Hand-over after our visit to a builder of large industrial robots.

They need an AC servo motor for a main arm axis, complete with holding brake, absolute encoder and the input gear of their reducer. They call off 4,000 a year against a fixed specification. The same motor must serve as a spare in arms already in the field, so the interfaces aren't open.

**Duty**
- 4.4 kW: 28.4 N m at 1,500 rpm, 71.1 N m peak, 3,000 rpm top, from a 200 V class amplifier.
- Net radial load of 1,470 N acting 40 mm ahead of the flange face, and 490 N thrust. Bearings to last 20,000 hours at 1,500 rpm.
- With power off it holds at least 35 N m, also when worn. It must release on 24 V less 10%.
- Position to 17 bits a turn. Turns are counted with the supply off, and a battery can be plugged in while the encoder cable is away.

**Fit**
- Flange 180 mm square, 114.3 mm pilot, four M12 bolts on a 200 mm circle.
- Twelve-tooth pinion, module 1.75, its tip 155 mm ahead of the flange face, with 20 mm free beyond. Behind it a smooth 45 mm running surface from 116 to 93.5 mm, a 42 mm stem back to 49 mm, and a 45 mm track for the gear case's seal from 22.5 to 3 mm.
- No more than 330 mm behind the flange face. Sides and underside stay within the flange's square; the top may reach 160 mm above the axis.
- The harness has a seven-way size 24 plug for power and brake, and a seventeen-way size 20 plug for the encoder.
- At most 33 kg, since two people lift it into the arm.

**Surroundings**
- 40 °C, dust and washing water, no cooling air. IP67 except at the shaft, where the reducer's oil stands against the motor.

We are motor makers. We can't fold insulating paper, and we can't machine a housing again once something has been shrunk into it.

---

Stations are millimetres behind the flange face.

**1. What the arm asks.** Rated power is 28.4 N m × 157 rad/s = 4.46 kW. I put the front bearing's centre at station 21.5 and the rear one's at 230. The radial load then gives 1,470 × 62 / 208.5 = 437 N at the rear and 1,907 N at the front. The housing must lose its heat without a fan, so I design the fits for 100 °C.

**2. Torque in a short motor.** Twelve coils, each on its own tooth, face eight poles. A distributed winding would work too, but its ends need about 35 mm each where these need 12.5. That adds 45 mm and takes the motor to 345, over the limit of 330. The rotor is 95 over its magnets and 100 long. Rated shear in the gap is 2 × 28.4 / (π × 0.095² × 0.1) = 20 kPa, which is moderate for a closed motor.

Each coil has 55 turns of 1.25 wire, with four coils in parallel per phase. I estimate 0.91 N m/A. I allow 32.8 A rated and 84 A peak, which would give 29.8 and 76 N m and so leave a little for drag and saturation. The voltage induced between lines at 3,000 rpm is 0.91 × 314 / √3 = 165 V, which leaves a 200 V amplifier some room for the winding's own drop under load, not yet calculated.

**3. Smooth turning.** Twelve teeth and eight poles cog 24 times a turn, every 15°. Each pole is therefore two magnets offset by 7.5°. The poles stand half that angle off the keyway, so one sheet, turned over for the rear half, serves both. A 0.3 glass band holds the magnets: 59 g at 44 mm radius pulls with 256 N at top speed, about 22 MPa in the band. The air gap left is 0.7.

**4. Leads past the stack.** The power leads rise through a window in the frame that ends at station 158.5. The stack ends at 150, which leaves 8.5 for leads of 3.4. A 110 stack would end at 160 and cover the window. Copper rings behind the coils join the phases. As we can't fold paper, the slot liners are drawn PPSU profiles, good for 180 °C.

**5. A frame that grips and cools.** The frame is a finned 6063 extrusion, shrunk over the stack with 0.25 interference. Aluminium outgrows the steel by 0.0018 per kelvin, so 0.11 is left at 100 °C. I estimate 1,700 N m of grip there. A cast frame could carry the same fins, but it would need draft over 155 mm and eight screw holes cored or drilled; the extrusion brings its screw ports with it.

**6. Two bearings, one fixed.** The front 6209 (45 × 85 × 19) is held both ways. A 100 mm bearing would leave 7 mm inside the pilot's edge, the width of an M4 head alone, and the seal's screws must fit there. With thrust and spring preload added (690 N), its equivalent load is 0.56 × 1,907 + 1.9 × 690 = 2.4 kN. At a catalogue rating of 33 kN that gives about 30,000 hours.

The rear 6206 floats against a 200 N wave washer. Bare aluminium would open about 0.05 round it when hot, so it runs in a shrunk-in steel bush. We can't finish the bore afterwards, so it is bored 0.04 over size beforehand, and the bush's inner end is relieved so that it closes evenly.

**7. A separate input gear.** Cutting the pinion on the shaft would save a joint, but the whole shaft would then have to be of the teeth's case-hardening steel. I make the gear separate, from 16MnCr5, on a 28 mm shaft end. A 35 mm end with its 10 × 8 key would put the keyway's corner at 21.4 radius, outside the 42 stem. With 28 and an 8 × 7 key, 3.2 of wall remains over the keyway, 3.0 at its relief groove. Key pressure at peak is 71.1 / 0.014 / (3 × 42) = 40 MPa. The stem also carries a band of 32 fine teeth beside and under the 45 ring.

**8. A brake that fails safe.** Eight springs press an armature on a lined disc: 8 × 179 = 1,430 N. One friction face would hold 22 N m at a poor friction of 0.28, so the disc is gripped on both: 2 × 1,430 × 0.28 × 0.0547 = 44 N m. Fresh linings at 0.38 give 59.

The brake sits between winding and rear bearing. Behind the bearing it would be easier to reach, but would need another housing wall and a sealed joint. Its 63.5 bore lets the 62 bearing pass, so the rear end slides off with the brake in it. A cone on the square hub finds the disc.

**9. An encoder free of the motor's play.** A disc fixed straight to the shaft would be shorter. But the housing outgrows the shaft by about 244 × 0.000011 × 80 = 0.2 mm between front bearing and disc, which is the whole light gap. The encoder therefore has two small preloaded bearings of its own. Its spindle is screwed to the shaft, and a plate spring stops its base from turning while yielding lengthwise.

**10. Keeping water and dust out.** O-rings seal both spigots and the seal ring; flat gaskets seal box, lid, cover and receptacles. A fluororubber lip meets the reducer's oil. Its track on the C45 shaft runs at 7 m/s and still needs hardening and grinding. A moulded shield keeps brake dust off the copper rings, and its trough leads the brake wires to a plug under a small lid. Encoder leads have service loops, so the cover comes off far enough to unplug them.

**Making, at 4,000 a year**
- Frame: sawn extrusion, bored in one chucking, then drilled and tapped.
- Flange: gravity die cast A356, for its 18 mm plate. Bracket, cover, box, seal ring and encoder base: pressure die cast A380, with draft and 0.6 stock on turned faces.
- Laminations: progressive dies. Phase rings: one compound stroke.
- Brake plates, retainer, lid, star ring: laser-cut; brake plates ground.
- Shaft, hub, bush, collar: turned C45; the shaft's seal track is still to be hardened and ground. Gear: hobbed, case-hardened, bore ground.
- Insulators and shield: moulded PPS. Gaskets: die-cut NBR.
- Bought: bearings, seals, magnets, receptacles, code disc, lamp, screws.

**Assembly**
1. Stack, line, wind and wedge the stator; solder the rings; impregnate.
2. Shrink the frame on at 180 °C and pin it; fit earth lead, box and leads, then the shield.
3. Press rings and core on the shaft; bond and band the magnets; add hub and rear bearing.
4. Press on the flange with its clamped bearing, then fit the seal ring. Press the warmed gear on with the shaft's tail on an anvil, so the bearings carry nothing.
5. Guide the rotor in. Slide on the rear end and turn the shaft until the hub drops into the disc.
6. Plug in the brake and close the lid. Fit the calibrated encoder, store its zero and close the cover.

For service, the encoder comes off first; the brake is then unplugged under its lid, and the rear end comes off with the brake in it. The bearing retainer has its own screws, so removing the seal ring doesn't free the bearing.

**Check against the brief**
- Power, torque, speed: to be tested. Copper loss at rated load is about 3 × 32.8² × 0.073 Ω = 235 W hot, and the temperature rise decides; it must first be worked out for 40 °C without a fan.
- Bearing life: to be tested. Fatigue allows about 30,000 h, but the grease may set a lower limit; its life when hot must be calculated.
- Holding 35 N m: met, 2 × 8 × 174 × 0.28 × 0.0547 = 43 N m with worn gap and poor friction.
- Release at 21.6 V: to be tested; estimated good to a 0.33 gap.
- 17 bits and turn count: to be tested; disc and reader are bought for 17 bits. The board in the model still needs a sensor and counter for the turn magnet. Battery port: met, with its own leads to the board.
- Flange (180, pilot 114.3, circle 200), pinion tip (155), running surfaces (116 to 93.5 and 22.5 to 3), plugs (24-10 and 20-29): met. The centre bolt stands 11 beyond the pinion, of 20 allowed.
- Length behind flange: met, 299.8 of 330. Height: met, 141.8 of 160. Sides and underside: not shown; the bracket is drawn 179.6 wide of 180, and must shrink unless casting tolerance and paint fit in 0.2 a side.
- Mass: to be tested, 29.5 kg estimated.
- IP67: to be tested, once the MS3102A receptacles, whose class isn't watertight, are changed for sealed ones.

**Trade-offs and open points**
- The brake has only 0.13 of wear before its gap limit. It is for holding, but a power cut in motion makes it stop the arm: the buyer must tell us how often, and we must settle the wear per stop.
- The brake hub's key is short: at the brake's full torque its flank sees 59 / 0.02 / (3 × 8) = 123 MPa.
- The front bearing's aluminium seat opens about 0.06 when hot; whether the retainer's clamp then holds the ring against 1,907 N needs a sum before release.
- There is no temperature sensor, so the amplifier's thermal model must protect the winding; we have to ask the buyer whether it can.
- Pinion tooth strength depends on how many gears share the load, and must be confirmed with the reducer's maker.

**Stator grip, still to be raised**

The slackest stator and frame pair, with an H7 bore, keeps only 0.25 − 0.06 − 0.04 − 0.144 = 0.006 of interference at 100 °C. That grips with about 1,700 × 0.006 / 0.106 = 96 N m, against a peak of 71.1; 3 K more would leave the torque to the pin that clocks the stator, and if that gave way the arm could drop. Before release the interference must go up to 0.30, which leaves this pair about 900 N m, and the frame's stress must be checked for it. The model still has the 0.25 interference.

design.py (build123d, millimetres) builds the pieces and their assembly, and ends with product, the parts list, where each made piece names the folder of its shop programs. Its other words: bodies: what moves as one, the first standing still; joins: how the copies of a body hold; joints: a tree, each at 0 in the pose drawn; after: joints that move first; stops: copies that meet at the end of a range; springs: their two ends; cables: drawn only; order: each copy with the way it comes from, and how far; show: about six seconds of the product at work; stands: false if it is held, hung or bolted down; mounted: what a wall, door or bench holds; part_of: the larger machine; in_place: wound, tied or threaded where it sits; yearly: how many are made in a year; spec: the ratings, loads, sizes and flows of such a product; drives: what moves each axis; tolerances: datums, sizes and fits that matter, by piece. Part 1 of 3:

FILE: design.py
"""4.4 kW robot-axis AC servo motor with holding brake, absolute encoder and input gear.

Pieces are built about their own Z, which in the motor points rearward; X is the far side and Y is up.
A station is a distance behind the flange face. Turned outlines are lists of (radius, z).
"""
import math
from functools import cache

from build123d import *


AXIS_HEIGHT = 90
COARSE_PITCH = {3: 0.5, 4: 0.7, 5: 0.8, 6: 1.0, 8: 1.25}
CLEARANCE = {3: 3.4, 4: 4.5, 5: 5.5, 8: 9.0}
SPIGOT_PLAY, O_RING_CORD, O_RING_GROOVE = 0.06, 2, 2.8
GASKET_T, GASKET_SEAT = 1, 0.8  # as cut, and as squeezed
DIE_STOCK = 0.6  # on the machined faces of die castings
EDGE_BREAK = 0.4  # on the cut edges of castings that a hand meets

# Flange: 180 mm servo flange, 114.3 pilot, M12 bolts on a 200 circle
FLANGE_W, FLANGE_T, FLANGE_CORNER, FLANGE_DRAFT = 180, 18, 29, 1.5
PILOT_D, PILOT_H = 114.29, 3.2
MOUNT_CIRCLE, MOUNT_D, MOUNT_ANGLE, HOLE_CHAMFER = 200, 13.5, 45, 0.5
JACK_CIRCLE, JACK_ANGLE = 205, 53
TIE_CIRCLE, TIE_ANGLE, TIE_SINK_D, TIE_SINK, TIE_THREAD = 184, 30, 16, 9, 24
RELIEF_IN, RELIEF_OUT, RELIEF_DEPTH = 62, 77.5, 1.5
DOWEL_AT, DOWEL_D, DOWEL_L = (0, -83), 4, 10
SPIGOT_L, GROOVE_FROM = 8, 2.5
FLANGE_WEB, FLANGE_BOSS_R, FLANGE_RIM_R, FLANGE_THROAT_D = 15, 52, 70, 76

# Seal ring, oil seal and front bearing
SEAL_RING_D, SEAL_RING_NOSE_D, SEAL_RING_AT, SEAL_RING_T = 110, 107, -1, 8
SEAL_SCREW_CIRCLE, SEAL_SCREW_ANGLE, SEAL_SINK_D, SEAL_SINK = 93, 45, 8.5, 4.5
POCKET_IN, POCKET_OUT, POCKET_DEPTH, POCKET_RIB, POCKET_BOSS, POCKET_DRAFT = 40.5, 49.5, 5, 6, 16, 5
EJECTOR_D, EJECTOR_H, EJECTOR_ASIDE = 5, 0.5, 27  # round pads in the pockets beside two of the screws
OIL_SEAL = (45, 62, 8)  # DIN 3760 A
FRONT_BEARING, FRONT_BEARING_AT = (45, 85, 19), 12  # 6209-2RS C3
RETAINER_AT, RETAINER_T = FRONT_BEARING_AT + FRONT_BEARING[2], 4
RETAINER_SINK_D, BOSS_THREAD = 2.24 * 4, 9  # ISO 10642 M4; seal ring and retainer each have their own threads in the flange
FLANGE_BOSS_END = RETAINER_AT - 0.15  # short of the bearing, so that the retainer clamps the outer ring
SCREW_SEAL = (4.5, 7, 1)  # bonded seal M4

# Frame
FRAME_L, FRAME_HALF, FRAME_ROOT_R, FRAME_SHOULDER_R = 155, 89, 85, 87
FRAME_END = FLANGE_T + FRAME_L
FRAME_TOP, RIB_IN, RIB_OUT = 87.5, 31, 56
FIN_COUNT, FIN_PITCH, FIN_T, FIN_SHALLOW = 15, 7.6, 2.2, 2.5
FIN_HALF = ((FIN_COUNT - 1) * FIN_PITCH + FIN_T) / 2
SERRATION_PITCH, SERRATION_DEPTH = 2.5, 0.35
FRONT_BORE, EXTRUDED_BORE = 153, 151
WINDOW_AT, WINDOW_L, WINDOW_W, WINDOW_CORNER = 146.5, 24, 28, 5
EARTH_AT, EARTH_THREAD, LOCK_WASHER = (123, -8), 7.6, (4.3, 8, 0.5)  # station and offset; DIN 6798 A
LUG_W, LUG_T, LUG_REACH, BARREL_D, BARREL_L = 8, 1, 14, 5.6, 6  # DIN 46234 4-6
PIN_AT, PIN_D, PIN_L, PIN_TIP = (126, 12), 6, 12, 75  # clocks the stator in the frame; the shrink fit carries the torque
LABEL_AT, LABEL_L, LABEL_W, LABEL_T = 66, 38, 34, 0.2

# Connector box and power receptacle: MIL-DTL-5015 shell 24, thread 1 1/2-18 UNEF
BOX_AT, BOX_W, BOX_H, BOX_WALL, BOX_CORNER, BOX_EDGE, BOX_DRAFT, BOX_THREAD = 138.5, 47, 29.7, 3, 3, 0.8, 1.5, 6.6
BOX_FEET = 57  # between opposite corner feet, which earth the box and set its gasket's squeeze
POWER_SHELL = dict(flange=44.5, holes=34.9, thread=38.1, bore=33.3, height=23, back=34)
# Encoder receptacle: MIL-DTL-5015 shell 20, thread 1 1/4-18 UNEF
SIGNAL_SHELL = dict(flange=38.1, holes=29.4, thread=31.75, bore=27, height=22, back=28)
SHELL_FLANGE_T, SHELL_BACK_L, SHELL_PITCH, SHELL_FLOOR = 3, 8, 25.4 / 18, 5
POWER_PIN_R, POWER_PIN_D, SIGNAL_PIN_D, CUP_L = 10, 3.6, 1.6, 6

# Rear bracket; z from the frame's end
BRACKET_L, BRACKET_PLATE, BRACKET_BLOCK_L, BRACKET_PROUD = 84, 5, 42, 0.5
BRACKET_R, BRACKET_CONE, BRACKET_FIN_CONE, BRACKET_FIN_T = 80, 115, 123, 3.2  # a cone's radius is its size less z
BLOCK_LOW, BLOCK_HALF, BOSS_FROM, NECK_R, EAR_D = 85, 53, 29, 44.5, 9
BRACKET_ROOM_R, BRACKET_WALL, BEARING_BOSS_R = 73.5, 3.7, 40.3
BRAKE_SEAT, BEARING_FLOOR, ENCODER_FLOOR, ENCODER_SEAT, TAIL_HOLE_D, COLLAR_D = 45, 67, 70.5, 75, 42, 79
BUSH_D, BUSH_L, BUSH_SHRINK, BUSH_PLAY = 72, 19.5, 0.09, 0.04  # steel bush for the floating bearing; its bore has room for what the shrink closes it by
BUSH_NOSE_D, BUSH_NOSE_L = 71.5, 6  # its inner end stands clear of the seat beside the bracket's stiff floor, so that the bore closes evenly
LID_AT, LID_SIZE, LID_T, LID_HOLES, LID_PAD, LID_WELL = 24, (40, 48), 2, 30, 89.5, (33, 23)
BLOCK_WALL, BLOCK_FLOOR, POCKET_R, POCKET_FROM, BOLT_PILLAR_D, BOLT_CORE_D = 3.5, 4.5, 79, 18.5, 13.5, 8
DRAFT, CORE_DRAFT, FIN_DRAFT = 1, 1.5, 0.6

# Encoder cover; z from its joint face
COVER_AT = FRAME_END + BRACKET_L + GASKET_SEAT
COVER_L, COVER_BASE_T, COVER_HALF, COVER_R, COVER_TOP_R, COVER_LOW_R = 42, 8, 47, 42, 56, 52.5
COVER_SCREW_CIRCLE, COVER_SCREW_ANGLE = 95, 45
COVER_FINS, COVER_FIN_PITCH, COVER_FIN_T = range(-1, 4), 8.4, 2.6
COVER_ROOM_R, COVER_END_T, COVER_LIP = 37, 3, 3
PAD_HEIGHT, SIGNAL_AT, TOWER_W = 67.5, 21.5, 41
SIGNAL_WELL = (32, 23)
BASE_POCKET, BASE_POCKET_R, BASE_POCKET_ANGLE = (14, 7, 5.5), 48.3, 66
PORT_SIDE, PORT_BLOCK_END, PORT_BLOCK_LOW = -33.5, 36, 41
PORT_FLANGE, PORT_HOLES, PORT_FLANGE_T, PORT_NOSE = 23, 17, 2, (11, 6, 13)
PORT_KEY = (1.6, 1.2)  # a rib in one wall keeps a reversed plug out
PORT_WELL, PORT_WELL_DEPTH, PORT_WAY_D, PORT_WAY_FROM, PORT_WAY_ANGLE, PORT_WAY_L = (19, 11), 23, 5, -35, 45, 33
PORT_SPOT_D, PORT_SPOT_L = 8, 18.5  # a spot face in the well's wall, on which the way's drill starts square
REAR_CORE_DEPTH = 3  # shallow cores in the back of tower and port block: side, from, to, face, width
REAR_CORES = [(-15.5, 37.5, 56.5, COVER_L, 4.5), (15.5, 37.5, 56.5, COVER_L, 4.5), (-23.5, 43.5, 64.5, PORT_BLOCK_END, 4.5), (-23.5, 44, 56.5, PORT_BLOCK_END - REAR_CORE_DEPTH, 3.6)]
FRONT_CORES = [(-20.7, 44.5, BASE_POCKET[2]), (-23.2, 55.3, 7), (-23.2, 62, 3.7)]  # core pins in the front of the port block
CAP_SIZE, CAP_DRAFT, CAP_GRIP = (15, 10, 22), 2, 0.4

# Input gear; stations
GEAR_AT, COLLAR_AT, PINION_TIP = -22.5, -3, -155
SLEEVE_D, SLEEVE_END, STEM_D = 46, -47, 42
SPLINE = dict(module=1.25, teeth=32, shift=-0.2, start=-120, end=-92, hob=46)  # full depth from start to end
GEAR_RING_D, GEAR_RING_BORE, GEAR_RING_AT, GEAR_RING_L = 45, 41, -116, 22.5
GEAR_RING_SEAT = GEAR_RING_BORE + 0.06
PINION = dict(module=1.75, teeth=12, shift=0.5, start=PINION_TIP, end=-136, hob=52)
PINION_TOPPING = 0.25  # the tips are shortened, so that their land is wide enough for the hardened case
PINION_D, PINION_END = PINION["module"] * (PINION["teeth"] + 2 + 2 * PINION["shift"]) - 2 * PINION_TOPPING, -126
GEAR_BORE_END, KEYWAY_END, KEY_RELIEF_D, KEY_RELIEF_L, BACKLASH = -82, -76, 36, 3, 0.12
SEAL_WASHER, CENTRE_WASHER = (8.7, 16, 1), (8.4, 18, 2)  # bonded seal M8, and DIN 6796 pressed flat

# Shaft: IEC 60072 end 28 x 60 with a DIN 6885 key 8 x 7 x 50, which leaves 3.2 of wall over the keyway in the gear's stem
SHAFT_END_D, SHAFT_END_L, SHAFT_TIP, COLLAR_SEAT_D, SHAFT_TAIL = 28, 60, -81, 35, 241
GEAR_SEAT = SHAFT_END_D + 0.02  # n6 in H6, so that the gear doesn't rock on its key
SHAFT_COLLAR_D, CORE_SEAT_D, HUB_SHOULDER_D, HUB_SEAT_D, TAIL_SHOULDER_D = 56, 50, 46, 40, 37
GEAR_KEY = dict(w=8, h=7, length=50, at=-50, sunk=4)  # 40 MPa on its flank at 71 N m
ROTOR_KEY = dict(w=10, h=8, length=90, at=100, sunk=5)
HUB_KEY = dict(w=12, h=8, length=20, at=181, sunk=5)
KEY_HEADROOM, PUNCHED_KEY_PLAY = 0.3, 0.04
FRONT_CLIP, HUB_CLIP = (42.5, 54, 1.75), (37.5, 48, 1.75)  # DIN 471 45 and 40: groove, outside, thickness
REAR_BEARING, REAR_BEARING_AT = (30, 62, 16), 222  # 6206-2RS C3; it passes through the brake, and stays on the shaft when the rear end comes off
CENTRE_THREAD, STUB_D, STUB_L, STUB_THREAD = 24, 10, 8, 11

# Stator: twelve teeth; sizes along a tooth, from the axis
STACK_AT, SHEETS, SHEET_T = 50, 200, 0.5
STACK_L = SHEETS * SHEET_T
STACK_END = STACK_AT + STACK_L
STATOR_D, STATOR_BORE, TEETH, TOOTH_ANGLE = 155, 97, 12, 15
STATOR_SHRINK = 0.25  # the frame goes on at 180 C; it outgrows the stack by 0.0018 a kelvin, so 0.11 is left at 100 C
TOOTH_W, SHOE_AT, YOKE_AT, SLOT_MOUTH, SLOT_CORNER, PEG_AT, PEG_D = 13, 50.5, 69, 4, 0.8, 72.5, 3
LINER_T, LINER_LIP, LINER_PROUD = 0.5, SLOT_MOUTH / 2, 2.5  # it stands out of both ends of the stack, beside the insulators' saddles
WEDGE_T, WEDGE_LAP, WEDGE_WEB = 0.5, 3, 0.8
SADDLE_H, SADDLE_CORNER, SADDLE_WALL, CHEEK_T, CHEEK_H, CHEEK_W, COIL_END_H = 4.5, 2, 1.8, 1.5, 11.5, (20, 28), 12.5
COIL_IN, COIL_OUT, COIL_GAP, WIRE_D, LEAD_R, LEAD_ANGLE = 51.6, 68.2, 1.75, 1.25, 63, 7  # two gaps make a lane of 3.4 for the 2.8 winding needle
BUS_IN, BUS_OUT, BUS_T, TAB_W, TERMINAL_R, TERMINAL_W = 50, 58, 1, 5, 70, 8
SEPARATOR_T, SEPARATOR_LAP = 0.5, 3
BUS_AT, BUS_PITCH = STACK_END + COIL_END_H, BUS_T + SEPARATOR_T
PHASE_ANGLES = [TOOTH_ANGLE - LEAD_ANGLE + tooth * 360 / TEETH for tooth in (0, 1, 5)]  # each terminal is one of its ring's own tabs, 8 from the next copper
SHIELD_AT, SHIELD_D, SHIELD_BORE, SHIELD_T = BUS_AT + 4 * BUS_PITCH, 145, 75, 1.8
TROUGH_LOW, TROUGH_H, TROUGH_L, TROUGH_WALL = 64.8, 6, 25, 1.6
SHIELD_FILLET = SHIELD_T / 2  # at the roots of skirt and trough

# Rotor: eight poles of two magnets each
POLES, ROTOR_D, CORE_FLAT, MAGNET_W, MAGNET_EDGE, SKEW, NIB_H = 8, 95, 41, 31, 2.2, 7.5, 1
CORE_HOLE_CIRCLE, CORE_HOLE_D, CORE_SHRINK = 68, 4, 0.06
BAND_T, BALANCE_D, BALANCE_T, BALANCE_SHRINK = 0.3, 92, 6, 0.09

# Brake; stations
BRAKE_D, BRAKE_L, BRAKE_BORE, BRAKE_GAP, BRAKE_FLAT, BRAKE_CHAMFER = 140, 25, 63.5, 0.2, 64, 8
BRAKE_AT = FRAME_END + BRAKE_SEAT - BRAKE_L
GROOVE_IN, GROOVE_OUT, GROOVE_DEPTH, BRAKE_PILOT_L = 50.5, 61, 19, 2
BRAKE_SCREW_CIRCLE, BRAKE_SCREW_ANGLE, BRAKE_SINK_D, BRAKE_SINK = 88, 0, 9.5, 6
SPRINGS, SPRING_CIRCLE, SPRING_D, SPRING_WIRE, SPRING_POCKET = 8, 86, 11, 2, 20.5
SPRING_ANGLE, SPRING_COILS, SPRING_FREE = 22.5, 6, 25.5
GUIDE_CIRCLE, GUIDE_ANGLE, GUIDE_D, GUIDE_THREAD, SPACER_BORE = 131, 60, 8, 13, 5.3
ARMATURE_T, END_PLATE_T, PLATE_BORE, LINING_T, LINING_D, LINING_BORE = 7.7, 4.7, 74, 1.5, 120, 98
DISC_T, DISC_D, DISC_CORNER = 2.7, 121.5, 12  # the spacers keep a loose disc within 1.5 of the axis
ARMATURE_AT = BRAKE_AT - BRAKE_GAP - ARMATURE_T
DISC_AT = ARMATURE_AT - LINING_T - DISC_T
END_PLATE_AT = DISC_AT - LINING_T - END_PLATE_T
SPACER_L = BRAKE_AT - END_PLATE_AT - END_PLATE_T
HUB_AT, HUB_L, HUB_FLATS, HUB_D, DISC_PLAY = 169, 24, 64, 72, 0.3
HUB_NOSE_D, HUB_NOSE_L = 60, 8  # a cone over flats and corners, which finds the disc within 2
BRAKE_LEAD_AT, BRAKE_LEAD_HOLE, POTTING_T, POTTING_SUNK = 15.5, 5, 1, 0.2
BRAKE_SOCKET, BRAKE_PLUG, SOCKET_FLOOR = (9, 10, 5.5), (5, 7.6, 15), 1

# Encoder: a unit on its own two bearings, which rides on the shaft's tail and is kept from turning by a plate spring; z from the bracket's seat
ENCODER_AT = FRAME_END + ENCODER_SEAT
PLATE_SPRING_T, PLATE_SPRING_W, SPRING_EYE_D, FOOT_CIRCLE, FOOT_ANGLE, FOOT_PAD_D = 0.3, 3, 6.5, 71.5, 110, 8
BASE_D, BASE_FRONT, BASE_FLOOR, BASE_H, BASE_WALL, BASE_BOSS_D, BASE_NOSE, BASE_LIP_D = 65, 1.8, 4.3, 22.5, 3, 31, -3.5, 21
POST_CIRCLE, POST_ANGLE, POST_D, DISC_CLEAR = 57, 45, 6.5, 2.5  # the posts are turned back this far from the glass
ENCODER_BEARING, ENCODER_BEARINGS_AT, ENCODER_SHIM = (15, 24, 5), (-2, 9), (15.05, 17.8, 0.3)  # 6802-ZZ C3; the shim is picked to set the light gap
TRACK_R, LAMP_D, LAMP_BORE, LAMP_L, LAMP_SEAT, LAMP_PIN_PITCH, LAMP_PIN_L, LAMP_SLOT = 19, 8, 8.1, 9, 7, 2.54, 2, 4
GRATING_AT, GRATING_SIZE, LIGHT_GAP, ARRAY_SIZE = 16.3, (11, 8, 1), 0.2, (6, 5, 2)
CODE_DISC, CODE_DISC_AT, TURN_MAGNET = (16, 46, 1.5), GRATING_AT + GRATING_SIZE[2] + LIGHT_GAP, (16, 22, 1.5)
BOARD_D, BOARD_T, BOARD_FLAT, BOARD_HOLE = 65, 1.6, 27, 8
HEADERS = {"Signal": (7, 4.5, 21, 0), "Battery": (2, -9, 21, 0), "Lamp": (2, 0, -14.5, 180)}  # JST PH: ways, x, y, turn


def polar(r, angle):
    return r * math.cos(math.radians(angle)), r * math.sin(math.radians(angle))


def circle_of(d, count, start=0):
    return [polar(d / 2, start + k * 360 / count) for k in range(count)]


def square_of(side, x=0, y=0):
    return [(x + i * side / 2, y + j * side / 2) for i, j in ((1, 1), (-1, 1), (-1, -1), (1, -1))]


def half_section(points):
    with BuildSketch(Plane.XZ) as section:
        Polygon(*points, align=None)
    return section.sketch


def rod(d, z0, z1, mode=Mode.SUBTRACT):
    """A cylinder from z0 to z1 at each current location; a hole unless told otherwise."""
    with Locations((0, 0, (z0 + z1) / 2)):
        Cylinder(d / 2, abs(z1 - z0), mode=mode)


def tap_drill_depth(d, depth):
    return depth + math.copysign(2 * COARSE_PITCH[d], depth)


def tapped(d, face, depth):
    """A blind metric thread from z = face, with its tap drill two pitches deeper."""
    rod(d, face, face + depth)
    rod(round(d - COARSE_PITCH[d] + 0.01, 1), face, face + tap_drill_depth(d, depth))


def countersink(d, face, way):
    """A 90 degree cone, d across at z = face, that runs into the metal that way."""
    with Locations((0, 0, face + way * d / 4)):
        Cone(*(d / 2, 0)[::way], d / 2, mode=Mode.SUBTRACT)


def top_plane(height, z=0, x=0):
    """A plane that faces up; its x runs along the axis and its y to the far side."""
    return Plane(origin=(x, height, z), x_dir=(0, 0, 1), z_dir=(0, 1, 0))


def corners(sketch, keep):
    return [v for v in sketch.vertices() if keep(v.X, v.Y)]


def ring_outline(bore, d, length, lead=0.3):
    r0, r1 = bore / 2, d / 2
    return [(r0 + lead, 0), (r1 - lead, 0), (r1, lead), (r1, length - lead), (r1 - lead, length), (r0 + lead, length), (r0, length - lead), (r0, lead)]


def spigot_outline(bore, face, way):
    """A spigot for that bore with its O-ring groove and lead-in, from the joint face outward."""
    r, root = (bore - SPIGOT_PLAY) / 2, bore / 2 - 0.75 * O_RING_CORD
    steps = [(r, 0), (r, GROOVE_FROM), (root, GROOVE_FROM), (root, GROOVE_FROM + O_RING_GROOVE), (r, GROOVE_FROM + O_RING_GROOVE), (r, SPIGOT_L - 0.8), (r - 0.8, SPIGOT_L)]
    return [(radius, face + way * z) for radius, z in steps]


# ---------------------------------------------------------------- housing

SEAL_RING_SEAT = SEAL_RING_AT + SEAL_RING_T
PILOT_OUTLINE = [(PILOT_D / 2 - 0.5, -PILOT_H), (PILOT_D / 2, 0.5 - PILOT_H), (PILOT_D / 2, 0)]
SEAL_RECESS = [(SEAL_RING_D / 2 + 0.5, -PILOT_H), (SEAL_RING_D / 2, 1 - PILOT_H), (SEAL_RING_D / 2, SEAL_RING_SEAT), (FLANGE_THROAT_D / 2, SEAL_RING_SEAT)]
FRONT_BEARING_SEAT = [(FRONT_BEARING[1] / 2 + 0.5, FLANGE_BOSS_END), (FRONT_BEARING[1] / 2, FLANGE_BOSS_END - 1), (FRONT_BEARING[1] / 2, FRONT_BEARING_AT),
                      (FLANGE_THROAT_D / 2, FRONT_BEARING_AT), (FLANGE_THROAT_D / 2, SEAL_RING_SEAT)]
SEAL_SCREWS, RETAINER_SCREWS = circle_of(SEAL_SCREW_CIRCLE, 4, SEAL_SCREW_ANGLE), circle_of(SEAL_SCREW_CIRCLE, 4)
FLANGE_SPIGOT = spigot_outline(FRONT_BORE, FLANGE_T, 1)
FLANGE_RELIEF = [(RELIEF_IN - 0.5, -3), (RELIEF_IN + 0.2, RELIEF_DEPTH), (RELIEF_OUT - 0.2, RELIEF_DEPTH), (RELIEF_OUT + 0.5, -3)]


def flange_hollow(top):
    """The cast trough between bearing boss and spigot, open up to z = top."""
    lean = (top - FLANGE_WEB) * math.tan(math.radians(3))
    with BuildSketch(Plane.XZ) as section:
        Polygon((FLANGE_BOSS_R + 1, FLANGE_WEB), (FLANGE_RIM_R - 1, FLANGE_WEB), (FLANGE_RIM_R - 1 + lean, top), (FLANGE_BOSS_R + 1 - lean, top), align=None)
        fillet(section.vertices().group_by(Axis.Y)[0], 3)
    return section.sketch


def make_flange():
    with BuildPart() as flange:
        with BuildSketch():
            RectangleRounded(FLANGE_W, FLANGE_W, FLANGE_CORNER)
        extrude(amount=FLANGE_T, taper=FLANGE_DRAFT)
        chamfer(flange.faces().filter_by(Plane.XY).edges(), EDGE_BREAK)
        revolve(half_section([(0, -PILOT_H), *PILOT_OUTLINE, (0, 0)]), Axis.Z)
        revolve(half_section([(0, FLANGE_T), *FLANGE_SPIGOT, (FLANGE_BOSS_R + 4, FLANGE_T + SPIGOT_L), (FLANGE_BOSS_R + 4, FLANGE_BOSS_END), (0, FLANGE_BOSS_END)]), Axis.Z)
        revolve(flange_hollow(RETAINER_AT + 5), Axis.Z, mode=Mode.SUBTRACT)
        revolve(half_section(FLANGE_RELIEF), Axis.Z, mode=Mode.SUBTRACT)
        revolve(half_section([(0, -PILOT_H), *SEAL_RECESS, *FRONT_BEARING_SEAT[-2::-1], (0, FLANGE_BOSS_END)]), Axis.Z, mode=Mode.SUBTRACT)
        with Locations(*circle_of(MOUNT_CIRCLE, 4, MOUNT_ANGLE)):
            rod(MOUNT_D, 0, FLANGE_T)
            countersink(MOUNT_D + 2 * HOLE_CHAMFER, 0, 1)
            countersink(MOUNT_D + 2 * HOLE_CHAMFER, FLANGE_T, -1)
        with Locations(*circle_of(JACK_CIRCLE, 4, JACK_ANGLE)):
            rod(6, 0, FLANGE_T)  # M6 jacking threads
            countersink(6 + 2 * EDGE_BREAK, 0, 1)
            countersink(6 + 2 * EDGE_BREAK, FLANGE_T, -1)
        with Locations(*circle_of(TIE_CIRCLE, 4, TIE_ANGLE)):
            rod(CLEARANCE[8], 0, FLANGE_T)
            rod(TIE_SINK_D, 0, TIE_SINK)
            countersink(TIE_SINK_D + 2 * EDGE_BREAK, 0, 1)
        with Locations(*SEAL_SCREWS):
            tapped(4, SEAL_RING_SEAT, BOSS_THREAD)
        with Locations(*RETAINER_SCREWS):
            tapped(4, FLANGE_BOSS_END, -BOSS_THREAD)
        with Locations(DOWEL_AT):
            rod(DOWEL_D + 0.1, FLANGE_T - DOWEL_L / 2 - 1, FLANGE_T)
    return flange.part


SEAL_LAND_FROM, SEAL_GROOVE_FROM, SEAL_HUB_R, SEAL_HUB_L = 2.6, 3.9, 36, 10.5
SEAL_RING_RIM = [(SEAL_RING_NOSE_D / 2, SEAL_LAND_FROM), ((SEAL_RING_D - SPIGOT_PLAY) / 2, SEAL_LAND_FROM), ((SEAL_RING_D - SPIGOT_PLAY) / 2, SEAL_GROOVE_FROM),
                 (SEAL_RING_NOSE_D / 2, SEAL_GROOVE_FROM), (SEAL_RING_NOSE_D / 2, SEAL_GROOVE_FROM + O_RING_GROOVE), ((SEAL_RING_D - SPIGOT_PLAY) / 2, SEAL_GROOVE_FROM + O_RING_GROOVE),
                 ((SEAL_RING_D - SPIGOT_PLAY) / 2, SEAL_RING_T - 0.4), (SEAL_RING_D / 2 - 0.4, SEAL_RING_T)]
SEAL_BORE = [(38, 0), (37.5, 1), (OIL_SEAL[1] / 2 + 0.4, 1), (OIL_SEAL[1] / 2, 1.8), (OIL_SEAL[1] / 2, 1 + OIL_SEAL[2]), (28, 1 + OIL_SEAL[2]), (28, SEAL_HUB_L)]


def seal_ring_pockets(depth):
    """The eight pockets, as wide as their draft leaves them at that depth."""
    inset = depth * math.tan(math.radians(POCKET_DRAFT))
    with BuildSketch(Plane.XY.offset(depth)) as pockets:
        Circle(POCKET_OUT - inset)
        Circle(POCKET_IN + inset, mode=Mode.SUBTRACT)
        for angle, width in ((0, POCKET_RIB), (90, POCKET_RIB), (SEAL_SCREW_ANGLE, POCKET_BOSS), (SEAL_SCREW_ANGLE + 90, POCKET_BOSS)):
            Rectangle(SEAL_RING_D, width + 2 * inset, rotation=angle, mode=Mode.SUBTRACT)
        fillet(pockets.vertices(), 1.8 - inset)
    return sorted(pockets.sketch.faces(), key=lambda face: math.atan2(face.center().Y, face.center().X))


def ejector_pads():
    with BuildPart() as pads:
        with Locations(*[(x, y, POCKET_DEPTH) for way in (1, -1) for x, y in circle_of(POCKET_IN + POCKET_OUT, 2, SEAL_SCREW_ANGLE + way * EJECTOR_ASIDE)]):
            Cone(EJECTOR_D / 2 - 0.2, EJECTOR_D / 2, EJECTOR_H, align=(Align.CENTER, Align.CENTER, Align.MAX))
    return pads.part


def make_seal_ring():
    with BuildPart() as ring:
        revolve(half_section([(SEAL_RING_NOSE_D / 2, 0), *SEAL_RING_RIM, (SEAL_HUB_R, SEAL_RING_T), (SEAL_HUB_R, SEAL_HUB_L), *SEAL_BORE[::-1]]), Axis.Z)
        for mouth, floor in zip(seal_ring_pockets(0), seal_ring_pockets(POCKET_DEPTH)):
            loft([mouth, floor], mode=Mode.SUBTRACT)
        add(ejector_pads())
        with Locations(*SEAL_SCREWS):
            rod(CLEARANCE[4], 0, SEAL_RING_T)
            rod(SEAL_SINK_D, 0, SEAL_SINK)
    return ring.part


def cross_outline(grow=0):
    """The envelope of the frame: fin banks, ribs and the round shoulders between them."""
    with BuildSketch() as outline:
        Circle(FRAME_SHOULDER_R + grow)
        Rectangle(2 * (FRAME_HALF + grow), 2 * (FIN_HALF + grow))
        Rectangle(2 * (RIB_OUT + grow), 2 * (FRAME_HALF + grow))
    return outline.sketch


@cache
def frame_section():
    gap = FIN_PITCH - FIN_T
    with BuildSketch() as section:
        add(cross_outline())
        with GridLocations(0, 2 * (FRAME_TOP + 5), 1, 2):
            RectangleRounded(2 * RIB_IN, 10, 0.7, mode=Mode.SUBTRACT)
        for side in (1, -1):
            for k in range(FIN_COUNT - 1):
                y = (k - (FIN_COUNT - 2) / 2) * FIN_PITCH
                at_screw = side * y > polar(TIE_CIRCLE / 2, TIE_ANGLE)[1] - FIN_PITCH
                root = FRAME_HALF - FIN_SHALLOW - 0.4 if at_screw else math.sqrt(FRAME_ROOT_R ** 2 - y ** 2)
                with Locations((side * (root + 15), y)):
                    RectangleRounded(30, gap, 1.5 if at_screw else 2.5, mode=Mode.SUBTRACT)
        fillet(corners(section, lambda x, y: max(abs(x), abs(y)) > FRAME_HALF - 0.01), 0.6)
        for i, j in square_of(2):  # fine lengthwise serrations on ribs, shoulders and outer fins
            with Locations(*[(i * (RIB_OUT - SERRATION_PITCH * k), j * FRAME_HALF) for k in range(1, 7)], *[(i * (FRAME_HALF - SERRATION_PITCH * k), j * FIN_HALF) for k in range(1, 8)],
                           *[(i * RIB_OUT, j * (FRAME_HALF - SERRATION_PITCH * k)) for k in range(1, 9)]):
                RegularPolygon(SERRATION_DEPTH, 4, mode=Mode.SUBTRACT)
        shoulder = (math.asin(FIN_HALF / FRAME_SHOULDER_R) + math.acos(RIB_OUT / FRAME_SHOULDER_R)) / 2
        for angle in (math.degrees(way * (shoulder + (k - 2.5) * SERRATION_PITCH / FRAME_SHOULDER_R)) for way in (1, -1) for k in range(6)):
            with PolarLocations(FRAME_SHOULDER_R, 2, angle):
                RegularPolygon(SERRATION_DEPTH, 4, mode=Mode.SUBTRACT)
        with Locations(*circle_of(TIE_CIRCLE, 4, TIE_ANGLE)):
            Circle(3.4, mode=Mode.SUBTRACT)  # screw ports at the core size of M8
        Circle(EXTRUDED_BORE / 2, mode=Mode.SUBTRACT)
    return section.sketch


FRAME_BORE = [(STATOR_D / 2 + 0.8, FRAME_L), (STATOR_D / 2, FRAME_L - 2), (STATOR_D / 2, STACK_AT - FLANGE_T), (FRONT_BORE / 2, STACK_AT - FLANGE_T),
              (FRONT_BORE / 2, 2), (FRONT_BORE / 2 + 0.8, 0)]


def make_frame():
    with BuildPart() as frame:
        extrude(frame_section(), FRAME_L)
        revolve(half_section([(0, FRAME_L), *FRAME_BORE, (0, 0)]), Axis.Z, mode=Mode.SUBTRACT)
        with Locations(*circle_of(TIE_CIRCLE, 4, TIE_ANGLE)):
            rod(8, 0, TIE_THREAD)
            rod(8, FRAME_L - TIE_THREAD, FRAME_L)
        with Locations(DOWEL_AT):
            rod(DOWEL_D, 0, DOWEL_L / 2)
            rod(DOWEL_D, FRAME_L - DOWEL_L / 2, FRAME_L)
        with BuildSketch(top_plane(FRAME_TOP, WINDOW_AT - FLANGE_T)):
            RectangleRounded(WINDOW_L, WINDOW_W, WINDOW_CORNER)
        extrude(amount=-15, mode=Mode.SUBTRACT)
        with Locations(top_plane(FRAME_TOP, -FLANGE_T)):
            with Locations(*square_of(POWER_SHELL["holes"], BOX_AT)):
                tapped(3, 0, -BOX_THREAD)
            with Locations(EARTH_AT):
                tapped(4, 0, -EARTH_THREAD)
            with Locations(PIN_AT):
                rod(PIN_D, PIN_TIP - FRAME_TOP, 0)
    return frame.part


def bracket_blocks():
    """Top and bottom blocks and the four bolt bosses, which stand like a pinwheel."""
    with BuildSketch(Plane.XY.offset(1)) as blocks:
        Rectangle(2 * BLOCK_HALF, 2 * BLOCK_LOW)
        with Locations((0, -BLOCK_LOW)):
            Rectangle(2 * RIB_IN, 30, mode=Mode.SUBTRACT)
        with Locations(((RIB_IN - RIB_OUT) / 2, FRAME_HALF - 15)):
            Rectangle(RIB_OUT + RIB_IN, 30.5)
        with Locations(((RIB_OUT + RIB_IN) / 2, 15 - FRAME_HALF)):
            Rectangle(RIB_OUT - RIB_IN, 30.5)
        for side in (1, -1):
            with Locations((side * (FRAME_HALF - 20), side * (FIN_HALF + BOSS_FROM) / 2)):
                Rectangle(40.5, FIN_HALF - BOSS_FROM)
        fillet(blocks.vertices(), 1.5)
    return blocks.sketch


def block_pockets():
    """The blocks are cored out from the joint face, outside the seal; each bolt keeps a pillar to clamp on."""
    with BuildSketch(Plane.XY.offset(-DIE_STOCK)) as pockets:
        for x0, x1, y0, y1 in ((-RIB_OUT, -POCKET_FROM + BLOCK_WALL, 50, FRAME_HALF), (RIB_IN - BLOCK_WALL, BLOCK_HALF, 50, BLOCK_LOW), (POCKET_FROM - BLOCK_WALL, RIB_IN, 50, FRAME_HALF),
                               (-BLOCK_HALF, -RIB_IN, -BLOCK_LOW, -50), (RIB_IN, RIB_OUT, -FRAME_HALF, -50), (50, FRAME_HALF, BOSS_FROM, FIN_HALF), (-FRAME_HALF, -50, -FIN_HALF, -BOSS_FROM)):
            with Locations(((x0 + x1) / 2, (y0 + y1) / 2)):
                Rectangle(x1 - x0 - 2 * BLOCK_WALL, y1 - y0 - 2 * BLOCK_WALL)
        Circle(POCKET_R, mode=Mode.SUBTRACT)
        with PolarLocations(TIE_CIRCLE / 2, 4, TIE_ANGLE):
            Circle(BOLT_PILLAR_D / 2, mode=Mode.SUBTRACT)
            Rectangle(BOLT_PILLAR_D, 10, align=(Align.MIN, Align.CENTER), mode=Mode.SUBTRACT)
        fillet(pockets.vertices(), 2)
        with Locations(*circle_of(TIE_CIRCLE, 4, TIE_ANGLE)):
            Circle(BOLT_CORE_D / 2)
    with BuildPart() as cores:
        extrude(pockets.sketch, BRACKET_BLOCK_L - BLOCK_FLOOR + DIE_STOCK, taper=CORE_DRAFT)
        with BuildSketch(Plane.XY.offset(-DIE_STOCK)):
            with Locations((0, POCKET_R + 3.5)):
                SlotOverall(2 * POCKET_FROM - 4, 5.5)
        extrude(amount=BLOCK_WALL + DIE_STOCK, taper=5)
    return cores.part


def bracket_fins():
    with BuildPart() as fins:
        with BuildSketch(Plane.XY.offset(1)):
            for side in (1, -1):
                heights = [(k - (FIN_COUNT - 1) / 2) * (FIN_PITCH - 0.1) for k in range(FIN_COUNT)]
                with Locations(*[(side * (FRAME_HALF - 26), y) for y in heights if side * y < BOSS_FROM - 3]):
                    Rectangle(50, BRACKET_FIN_T)
        extrude(amount=68, taper=FIN_DRAFT)
        revolve(half_section([(0, 0), (BRACKET_FIN_CONE, 0), (0, BRACKET_FIN_CONE)]), Axis.Z, mode=Mode.INTERSECT)
    return fins.part


def bracket_room():
    """What the core forms: the brake's room, round the bearing boss and four screw bosses."""
    cone = BRACKET_CONE - BRACKET_WALL * math.sqrt(2)
    knee, floor, seat = BRACKET_ROOM_R - 1.2, BEARING_FLOOR - 1.5, BRAKE_SEAT - DIE_STOCK
    bore = BUSH_D / 2 - DIE_STOCK
    with BuildPart() as room:
        revolve(half_section([(0, -SPIGOT_L - 1), (BRACKET_ROOM_R, -SPIGOT_L - 1), (knee, cone - knee), (cone - floor, floor), (BEARING_BOSS_R + 0.6, floor), (BEARING_BOSS_R, seat),
                              (bore, seat), (bore - 0.8, BEARING_FLOOR - DIE_STOCK), (0, BEARING_FLOOR - DIE_STOCK)]), Axis.Z)
        with Locations(*[(x, y, seat) for x, y in circle_of(BRAKE_SCREW_CIRCLE, 4, BRAKE_SCREW_ANGLE)]):
            Cone(4.5, 5, floor - seat + 1, align=(Align.CENTER, Align.CENTER, Align.MIN), mode=Mode.SUBTRACT)
    return room.part


FEET = circle_of(FOOT_CIRCLE, 2, FOOT_ANGLE)


def encoder_room():
    """What the cavity forms inside the collar, round two pads for the plate spring's feet."""
    end = BRACKET_L + DIE_STOCK
    with BuildPart() as room:
        revolve(half_section([(0, BEARING_FLOOR - 1), (TAIL_HOLE_D / 2 - 1.1, BEARING_FLOOR - 1), (TAIL_HOLE_D / 2 - DIE_STOCK, ENCODER_FLOOR), (COLLAR_D / 2 - 1.3, ENCODER_FLOOR),
                              (COLLAR_D / 2 - DIE_STOCK, end), (0, end)]), Axis.Z)
        with Locations(*[(x, y, ENCODER_FLOOR) for x, y in FEET]):
            Cone(FOOT_PAD_D / 2 + 0.4, FOOT_PAD_D / 2, ENCODER_SEAT + DIE_STOCK - ENCODER_FLOOR, align=(Align.CENTER, Align.CENTER, Align.MIN), mode=Mode.SUBTRACT)
    return room.part


def cross(length, width, corner=2):
    with BuildSketch() as arms:
        Rectangle(length, width)
        Rectangle(width, length)
        fillet(arms.vertices(), corner)
    return arms.sketch


def lid_well():
    """What the slide forms: a cross-shaped well between the lid's four screws."""
    with BuildPart() as well:
        with BuildSketch(top_plane(LID_PAD, LID_AT)):
            add(cross(*LID_WELL))
        extrude(amount=-20, taper=2.5)
    return well.part


@cache
def rear_bracket_casting():
    knee, neck = BRACKET_R - 0.7, NECK_R + 0.3
    spigot, end = STATOR_D / 2 + DIE_STOCK, BRACKET_L + DIE_STOCK
    with BuildPart() as casting:
        with BuildSketch(Plane.XY.offset(-DIE_STOCK)) as plate:
            add(cross_outline(BRACKET_PROUD + 0.3))
            fillet(plate.vertices(), 1.5)
        extrude(amount=BRACKET_PLATE + DIE_STOCK, taper=2)
        revolve(half_section([(0, -SPIGOT_L - DIE_STOCK), (spigot, -SPIGOT_L - DIE_STOCK), (spigot + 0.3, -DIE_STOCK), (spigot + 0.3, 1), (BRACKET_R, 1), (knee, BRACKET_CONE - knee),
                              (neck, BRACKET_CONE - neck), (NECK_R, end), (0, end)]), Axis.Z)
        extrude(bracket_blocks(), BRACKET_BLOCK_L - 1, taper=DRAFT)
        add(bracket_fins())
        with BuildSketch(top_plane(LID_PAD, LID_AT - 2)):
            Rectangle(LID_SIZE[0] + 4, LID_SIZE[1] + 1)
        extrude(amount=-16, taper=-DRAFT)
        with Locations(*[(x, y, end) for x, y in circle_of(COVER_SCREW_CIRCLE, 4, COVER_SCREW_ANGLE)]):
            Cone(EAR_D / 2 + 0.3, EAR_D / 2 - 0.2, 24, align=(Align.CENTER, Align.CENTER, Align.MAX))
        add(bracket_room(), mode=Mode.SUBTRACT)
        add(encoder_room(), mode=Mode.SUBTRACT)
        add(lid_well(), mode=Mode.SUBTRACT)
        add(block_pockets(), mode=Mode.SUBTRACT)
    return casting.part


BRACKET_SPIGOT = spigot_outline(STATOR_D, 0, -1)
BUSH_SEAT = [(BUSH_D / 2 + 0.5, BRAKE_SEAT), (BUSH_D / 2, BRAKE_SEAT + 0.8), (BUSH_D / 2, BEARING_FLOOR), (TAIL_HOLE_D / 2, BEARING_FLOOR), (TAIL_HOLE_D / 2, ENCODER_SEAT)]
COLLAR_BORE = [(COLLAR_D / 2 + 0.5, BRACKET_L), (COLLAR_D / 2, BRACKET_L - 0.5), (COLLAR_D / 2, ENCODER_SEAT), (TAIL_HOLE_D / 2, ENCODER_SEAT)]
BRAKE_THREAD, COVER_THREAD, SMALL_THREAD, FOOT_THREAD = 13, 10, 7, 5.5


def make_rear_bracket():
    with BuildPart() as bracket:
        add(rear_bracket_casting())
        revolve(half_section([(120, 0), *BRACKET_SPIGOT, (60, -SPIGOT_L), (60, -12), (120, -12)]), Axis.Z, mode=Mode.SUBTRACT)
        revolve(half_section([(0, BRAKE_SEAT - 2), (52, BRAKE_SEAT - 2), (52, BRAKE_SEAT), *BUSH_SEAT, *COLLAR_BORE[-2::-1], (60, BRACKET_L), (60, BRACKET_L + 2),
                              (0, BRACKET_L + 2)]), Axis.Z, mode=Mode.SUBTRACT)
        with Locations(*circle_of(TIE_CIRCLE, 4, TIE_ANGLE)):
            rod(CLEARANCE[8], 0, BRACKET_BLOCK_L)
        with Locations(DOWEL_AT):
            rod(DOWEL_D + 0.1, 0, DOWEL_L / 2 + 1)
        with Locations(*circle_of(BRAKE_SCREW_CIRCLE, 4, BRAKE_SCREW_ANGLE)):
            tapped(5, BRAKE_SEAT, BRAKE_THREAD)
        with Locations(*circle_of(COVER_SCREW_CIRCLE, 4, COVER_SCREW_ANGLE)):
            tapped(4, BRACKET_L, -COVER_THREAD)
        with Locations(*FEET):
            tapped(3, ENCODER_SEAT, -FOOT_THREAD)
        with Locations(top_plane(LID_PAD, LID_AT)):
            with Locations(*square_of(LID_HOLES)):
                tapped(3, 0, -SMALL_THREAD)
    return bracket.part


BEARING_BUSH = ring_outline(REAR_BEARING[1] + BUSH_PLAY, BUSH_D + BUSH_SHRINK, BUSH_L, 0.8)
BUSH_NOSE = [(BUSH_NOSE_D / 2 - 0.5, BUSH_L), (BUSH_NOSE_D / 2, BUSH_L - 0.5), (BUSH_NOSE_D / 2, BUSH_L - BUSH_NOSE_L + 0.5), ((BUSH_D + BUSH_SHRINK) / 2, BUSH_L - BUSH_NOSE_L)]


def make_bearing_bush():
    with BuildPart() as bush:
        revolve(half_section([*BEARING_BUSH[:3], *BUSH_NOSE[::-1], *BEARING_BUSH[5:]]), Axis.Z)
    return bush.part


def cover_base():
    with BuildSketch(Plane.XY.offset(COVER_BASE_T)) as base:
        Circle(COVER_TOP_R)
        split(bisect_by=Plane.ZX)
        Circle(COVER_LOW_R)
        Rectangle(2 * COVER_HALF, 3 * COVER_TOP_R, mode=Mode.INTERSECT)
    return base.sketch


def connector_well():
    """What the slide forms: the wells under the receptacle and the battery port."""
    with BuildPart() as well:
        with BuildSketch(top_plane(PAD_HEIGHT, SIGNAL_AT)):
            add(cross(*SIGNAL_WELL))
        extrude(amount=25 - PAD_HEIGHT, taper=CORE_DRAFT)
        with BuildSketch(top_plane(PAD_HEIGHT, SIGNAL_AT, PORT_SIDE)):
            add(cross(*PORT_WELL, corner=1.5))
        extrude(amount=-PORT_WELL_DEPTH, taper=2)
    return well.part


def cover_room():
    """What the core forms."""
    with BuildPart() as room:
        with BuildSketch(Plane.XY.offset(-COVER_LIP - DIE_STOCK)):
            Circle(COVER_ROOM_R)
        extrude(amount=COVER_L - COVER_END_T + COVER_LIP + DIE_STOCK, taper=CORE_DRAFT)
        fillet(room.edges().group_by(Axis.Z)[-1], 1.5)
    return room.part


@cache
def encoder_cover_casting():
    with BuildPart() as casting:
        extrude(cover_base(), -COVER_BASE_T - DIE_STOCK, taper=CORE_DRAFT)
        with BuildSketch(Plane.XY.offset(COVER_BASE_T)) as shell:
            Circle(COVER_R)
            with Locations((0, PAD_HEIGHT / 2 + 2)):
                Rectangle(TOWER_W, PAD_HEIGHT)
            with Locations(*[(0, (k - 0.5) * COVER_FIN_PITCH) for k in COVER_FINS]):
                Rectangle(2 * COVER_HALF - 1, COVER_FIN_T)
            with Locations((0, -2.5 * COVER_FIN_PITCH)):
                Rectangle(2 * COVER_HALF - 15, COVER_FIN_T)
        extrude(amount=COVER_L - COVER_BASE_T, taper=0.9)
        with BuildSketch(Plane.XY.offset(COVER_BASE_T)):
            with Locations((0, PAD_HEIGHT / 2 + 12)):
                Rectangle(TOWER_W, PAD_HEIGHT - 20)
        extrude(amount=1 - COVER_BASE_T, taper=2.5)
        with BuildSketch(Plane.XY.offset(COVER_BASE_T)):
            with Locations((-COVER_HALF, PORT_BLOCK_LOW)):
                RectangleRounded(COVER_HALF - 10, PAD_HEIGHT + 2 - PORT_BLOCK_LOW, 1.5, align=Align.MIN)
        extrude(amount=PORT_BLOCK_END - COVER_BASE_T, taper=DRAFT)
        split(bisect_by=top_plane(PAD_HEIGHT), keep=Keep.BOTTOM)
        with BuildSketch(Plane.XY.offset(-DIE_STOCK)):
            Circle(COLLAR_D / 2 + DIE_STOCK)
        extrude(amount=-COVER_LIP, taper=3)
        add(cover_room(), mode=Mode.SUBTRACT)
        add(connector_well(), mode=Mode.SUBTRACT)
        with BuildSketch(Plane.XY.offset(-DIE_STOCK)):
            with PolarLocations(BASE_POCKET_R, 2, BASE_POCKET_ANGLE, 180 - 2 * BASE_POCKET_ANGLE, endpoint=True):
                SlotOverall(*BASE_POCKET[:2], rotation=90)
        extrude(amount=BASE_POCKET[2] + DIE_STOCK, taper=4, mode=Mode.SUBTRACT)
        with Locations(*FRONT_CORES):
            Cone(2.4, 2, 6.5, align=(Align.CENTER, Align.CENTER, Align.MIN), mode=Mode.SUBTRACT)
        for x, low, high, z, width in REAR_CORES:
            with BuildSketch(Plane.XY.offset(z)):
                with Locations((x, (low + high) / 2)):
                    SlotOverall(high - low, width, rotation=90)
            extrude(amount=-REAR_CORE_DEPTH, taper=6, mode=Mode.SUBTRACT)
    return casting.part


COVER_SPIGOT = [((COLLAR_D - 0.1) / 2 - 0.5, -COVER_LIP), ((COLLAR_D - 0.1) / 2, 0.5 - COVER_LIP), ((COLLAR_D - 0.1) / 2, 0)]
PAD_HOLES = square_of(SIGNAL_SHELL["holes"]) + square_of(PORT_HOLES, 0, PORT_SIDE)
PORT_WAY = Plane(origin=(PORT_WAY_FROM, PAD_HEIGHT, SIGNAL_AT), z_dir=(*polar(1, -PORT_WAY_ANGLE), 0))  # drilled from well to well, under the sealing face


def make_encoder_cover():
    with BuildPart() as cover:
        add(encoder_cover_casting())
        revolve(half_section([(30, -COVER_LIP), *COVER_SPIGOT, (60, 0), (60, -6), (30, -6)]), Axis.Z, mode=Mode.SUBTRACT)
        joint_face = cover.faces().filter_by(Plane.XY).filter_by_position(Axis.Z, -0.01, 0.01)[0]
        chamfer(joint_face.outer_wire().edges(), EDGE_BREAK)
        with Locations(*circle_of(COVER_SCREW_CIRCLE, 4, COVER_SCREW_ANGLE)):
            rod(CLEARANCE[4], 0, COVER_BASE_T)
        with Locations(top_plane(PAD_HEIGHT, SIGNAL_AT)):
            with Locations(*PAD_HOLES):
                tapped(3, 0, -SMALL_THREAD)
        with Locations(PORT_WAY):
            rod(PORT_SPOT_D, 0, PORT_SPOT_L)
            rod(PORT_WAY_D, 0, PORT_WAY_L)
    return cover.part


def box_room():
    """The inside of the connector box at its foot, with a pillar in each corner."""
    with BuildSketch() as room:
        Rectangle(BOX_W - 2 * BOX_WALL, BOX_W - 2 * BOX_WALL)
        with Locations(*square_of(POWER_SHELL["holes"] + 6)):
            RectangleRounded(13, 13, 3.5, mode=Mode.SUBTRACT)
        fillet(corners(room, lambda x, y: max(abs(x), abs(y)) > BOX_W / 2 - BOX_WALL - 0.01), 1.5)
    return room.sketch


@cache
def connector_box_casting():
    with BuildPart() as box:
        with BuildSketch():
            RectangleRounded(BOX_W, BOX_W, BOX_CORNER)
        extrude(amount=BOX_H, taper=BOX_DRAFT)
        fillet(box.edges().group_by(Axis.Z)[-1], BOX_EDGE)
        extrude(box_room(), BOX_H - BOX_WALL, taper=CORE_DRAFT + 0.3, mode=Mode.SUBTRACT)
        fillet(box.edges().filter_by_position(Axis.Z, BOX_H - BOX_WALL - 0.1, BOX_H - BOX_WALL + 0.1), 0.6)
        with BuildSketch(Plane.XY.offset(BOX_H)):
            Circle(POWER_SHELL["back"] / 2 + 0.7)
        extrude(amount=-BOX_WALL, taper=5, mode=Mode.SUBTRACT)
        with BuildSketch():
            RectangleRounded(BOX_W, BOX_W, BOX_CORNER)
            Rectangle(BOX_FEET, BOX_FEET, rotation=45, mode=Mode.SUBTRACT)
        extrude(amount=-GASKET_SEAT, taper=5)
    return box.part


def make_connector_box():
    with BuildPart() as box:
        add(connector_box_casting())
        with Locations(*square_of(POWER_SHELL["holes"])):
            rod(CLEARANCE[3], 0, BOX_H)
    return box.part

def screwed_plate(size, holes, thickness, opening=None, corner=3):
    with BuildPart() as plate:
        with BuildSketch():
            RectangleRounded(*size, corner)
            with Locations(*square_of(holes)):
                Circle(CLEARANCE[3] / 2, mode=Mode.SUBTRACT)
            if opening:
                add(opening, mode=Mode.SUBTRACT)
        extrude(amount=thickness)
    return plate.part


def round_opening(d):
    with BuildSketch() as opening:
        Circle(d / 2)
    return opening.sketch


def make_lid():
    return screwed_plate(LID_SIZE, LID_HOLES, LID_T)


def make_lid_gasket():
    return screwed_plate(LID_SIZE, LID_HOLES, GASKET_T, round_opening(LID_HOLES))


def make_box_gasket():
    with BuildPart() as gasket:
        add(screwed_plate((BOX_W, BOX_W), POWER_SHELL["holes"], GASKET_T, box_room()))
        with BuildSketch():
            Rectangle(BOX_FEET - 0.8, BOX_FEET - 0.8, rotation=45)
        extrude(amount=GASKET_T, mode=Mode.INTERSECT)
    return gasket.part


def make_power_gasket():
    return screwed_plate([POWER_SHELL["flange"]] * 2, POWER_SHELL["holes"], GASKET_T, round_opening(POWER_SHELL["back"] + 1))


def make_pad_gasket():
    """One gasket under the encoder receptacle and the battery port."""
    with BuildPart() as gasket:
        with BuildSketch() as outline:
            Rectangle(SIGNAL_SHELL["flange"], SIGNAL_SHELL["flange"])
            with Locations((0, PORT_SIDE + 3)):
                Rectangle(PORT_FLANGE + 1, PORT_FLANGE + 7)
            fillet(outline.vertices(), 2)
            Circle(SIGNAL_SHELL["back"] / 2 + 0.5, mode=Mode.SUBTRACT)
            with Locations((0, PORT_SIDE)):
                RectangleRounded(PORT_NOSE[0], PORT_WELL[1] - 2, 1, mode=Mode.SUBTRACT)
            with Locations(*PAD_HOLES):
                Circle(CLEARANCE[3] / 2, mode=Mode.SUBTRACT)
        extrude(amount=GASKET_T)
    return gasket.part


def make_cover_gasket():
    with BuildPart() as gasket:
        with BuildSketch() as outline:
            Circle(NECK_R)
            with Locations(*circle_of(COVER_SCREW_CIRCLE, 4, COVER_SCREW_ANGLE)):
                Circle(EAR_D / 2)
            fillet(corners(outline, lambda x, y: min(abs(x), abs(y)) > 20 and math.hypot(x, y) < NECK_R + 0.01), 1)
            with Locations(*circle_of(COVER_SCREW_CIRCLE, 4, COVER_SCREW_ANGLE)):
                Circle(CLEARANCE[4] / 2, mode=Mode.SUBTRACT)
            Circle(COLLAR_D / 2 + 0.2, mode=Mode.SUBTRACT)
        extrude(amount=GASKET_T)
    return gasket.part


def make_label():
    with BuildPart() as label:
        with BuildSketch():
            RectangleRounded(LABEL_L, LABEL_W, 1)
        extrude(amount=LABEL_T)
    return label.part


# ---------------------------------------------------------------- receptacles

POWER_PINS = [(0, 0), *circle_of(2 * POWER_PIN_R, 6)]
SIGNAL_PINS = [(0, 0), *circle_of(9.6, 5), *circle_of(19.6, 11)]


def receptacle(shell, pins, pin_d):
    r, top = shell["thread"] / 2, shell["height"]
    turns = [top - 2 - k * SHELL_PITCH for k in range(11)]
    thread = [point for z in turns for point in ((r, z), (r - 0.7, z - 0.4 * SHELL_PITCH), (r, z - 0.8 * SHELL_PITCH))]
    with BuildPart() as body:
        add(screwed_plate([shell["flange"]] * 2, shell["holes"], SHELL_FLANGE_T, corner=4))
        revolve(half_section([(0, SHELL_FLOOR), (shell["bore"] / 2, SHELL_FLOOR), (shell["bore"] / 2, top), (r - 1, top), (r, top - 1), *thread, (r, 1),
                              (shell["back"] / 2, 1), (shell["back"] / 2, -SHELL_BACK_L), (0, -SHELL_BACK_L)]), Axis.Z)
        with Locations((-shell["bore"] / 2, 0, SHELL_FLOOR)):
            Box(3, 2.4, top - SHELL_FLOOR - 2, align=(Align.CENTER, Align.CENTER, Align.MIN))  # key
        with Locations(*pins):
            rod(pin_d, -SHELL_BACK_L, SHELL_FLOOR)
    return body.part


def contact(d, tip):
    with BuildPart() as pin:
        revolve(half_section([(0, tip), (d / 4, tip), (d / 2, tip - d / 2), (d / 2, -SHELL_BACK_L), (0.75 * d, -SHELL_BACK_L), (0.75 * d, -SHELL_BACK_L - CUP_L),
                              (0, -SHELL_BACK_L - CUP_L)]), Axis.Z)
    return pin.part


def make_power_receptacle():
    return receptacle(POWER_SHELL, POWER_PINS, POWER_PIN_D)


def make_power_contact():
    return contact(POWER_PIN_D, POWER_SHELL["height"] - 2.5)


def make_encoder_receptacle():
    return receptacle(SIGNAL_SHELL, SIGNAL_PINS, SIGNAL_PIN_D)


def make_encoder_contact():
    return contact(SIGNAL_PIN_D, SIGNAL_SHELL["height"] - 5)


def make_battery_port():
    with BuildPart() as port:
        add(screwed_plate((PORT_FLANGE, PORT_FLANGE), PORT_HOLES, PORT_FLANGE_T, corner=2.5))
        with BuildSketch(Plane.XY.offset(-4)):
            RectangleRounded(PORT_NOSE[0] - 3, PORT_NOSE[1], 1)
        extrude(amount=4)
        with BuildSketch(Plane.XY.offset(PORT_FLANGE_T)):
            RectangleRounded(*PORT_NOSE[:2], 1)
            Rectangle(PORT_NOSE[0] - 2, PORT_NOSE[1] - 2, mode=Mode.SUBTRACT)
            with GridLocations(4, 0, 2, 1):
                Circle(0.5)
            with Locations((0, PORT_NOSE[1] / 2 - 1)):
                Rectangle(*PORT_KEY, align=(Align.CENTER, Align.MAX))
        extrude(amount=PORT_NOSE[2])
    return port.part


def make_port_cap():
    """Rubber, stretched over the port's nose."""
    with BuildPart() as cap:
        with BuildSketch():
            RectangleRounded(*CAP_SIZE[:2], 2)
        extrude(amount=CAP_SIZE[2], taper=CAP_DRAFT)
        fillet(cap.edges().group_by(Axis.Z)[-1], 0.8)
        with BuildSketch():
            RectangleRounded(PORT_NOSE[0] - CAP_GRIP, PORT_NOSE[1] - CAP_GRIP, 1)
        extrude(amount=CAP_SIZE[2] - 2.5, taper=0.5, mode=Mode.SUBTRACT)
    return cap.part


# ---------------------------------------------------------------- input gear

def flank(toothing):
    """One side of the gap between two involute teeth of 20 degrees, about the X axis, from root to tip."""
    module, teeth, shift, pressure = toothing["module"], toothing["teeth"], toothing["shift"], math.radians(20)
    pitch = module * teeth / 2
    base, root, tip = pitch * math.cos(pressure), pitch + (shift - 1.25) * module, pitch + (shift + 1.02) * module
    involute = lambda a: math.tan(a) - a
    at_pitch = (math.pi / 2 - 2 * shift * math.tan(pressure) + BACKLASH / module) / teeth
    return [polar(r, math.degrees(at_pitch - involute(pressure) + involute(math.acos(min(base / r, 1))))) for r in (root + (tip - root) * k / 5 for k in range(6))]


def tooth_gap(toothing):
    """With its run-out behind it, on the hob's radius."""
    side, end = flank(toothing), toothing["end"] - GEAR_AT
    with BuildPart() as gap:
        with BuildSketch(Plane.XY.offset(end)) as section:
            with BuildLine():
                upper, lower = Spline(*side), Spline(*[(x, -y) for x, y in side])
                Line(lower @ 0, upper @ 0)
                Polyline(lower @ 1, (side[-1][0] + toothing["module"] / 2, 0), upper @ 1)
            make_face()
        extrude(section.sketch, toothing["end"] - toothing["start"], dir=(0, 0, -1))
        revolve(section.sketch, Axis((side[0][0] + toothing["hob"] / 2, 0, end), (0, 1, 0)), 60)
    return gap.part


def keyway(bore, key):
    """Width (JS9), and reach from the axis, of a hub's keyway."""
    return key["w"], bore / 2 + key["h"] - key["sunk"] + KEY_HEADROOM


def cut_keyway(bore, key, z0, z1):
    width, reach = keyway(bore, key)
    with Locations((0, 0, z0)):
        Box(reach, width, z1 - z0, align=(Align.MIN, Align.CENTER, Align.MIN), mode=Mode.SUBTRACT)


def from_gear_face(points):
    return [(r, station - GEAR_AT) for r, station in points]


GEAR_RING_END = GEAR_RING_AT + GEAR_RING_L
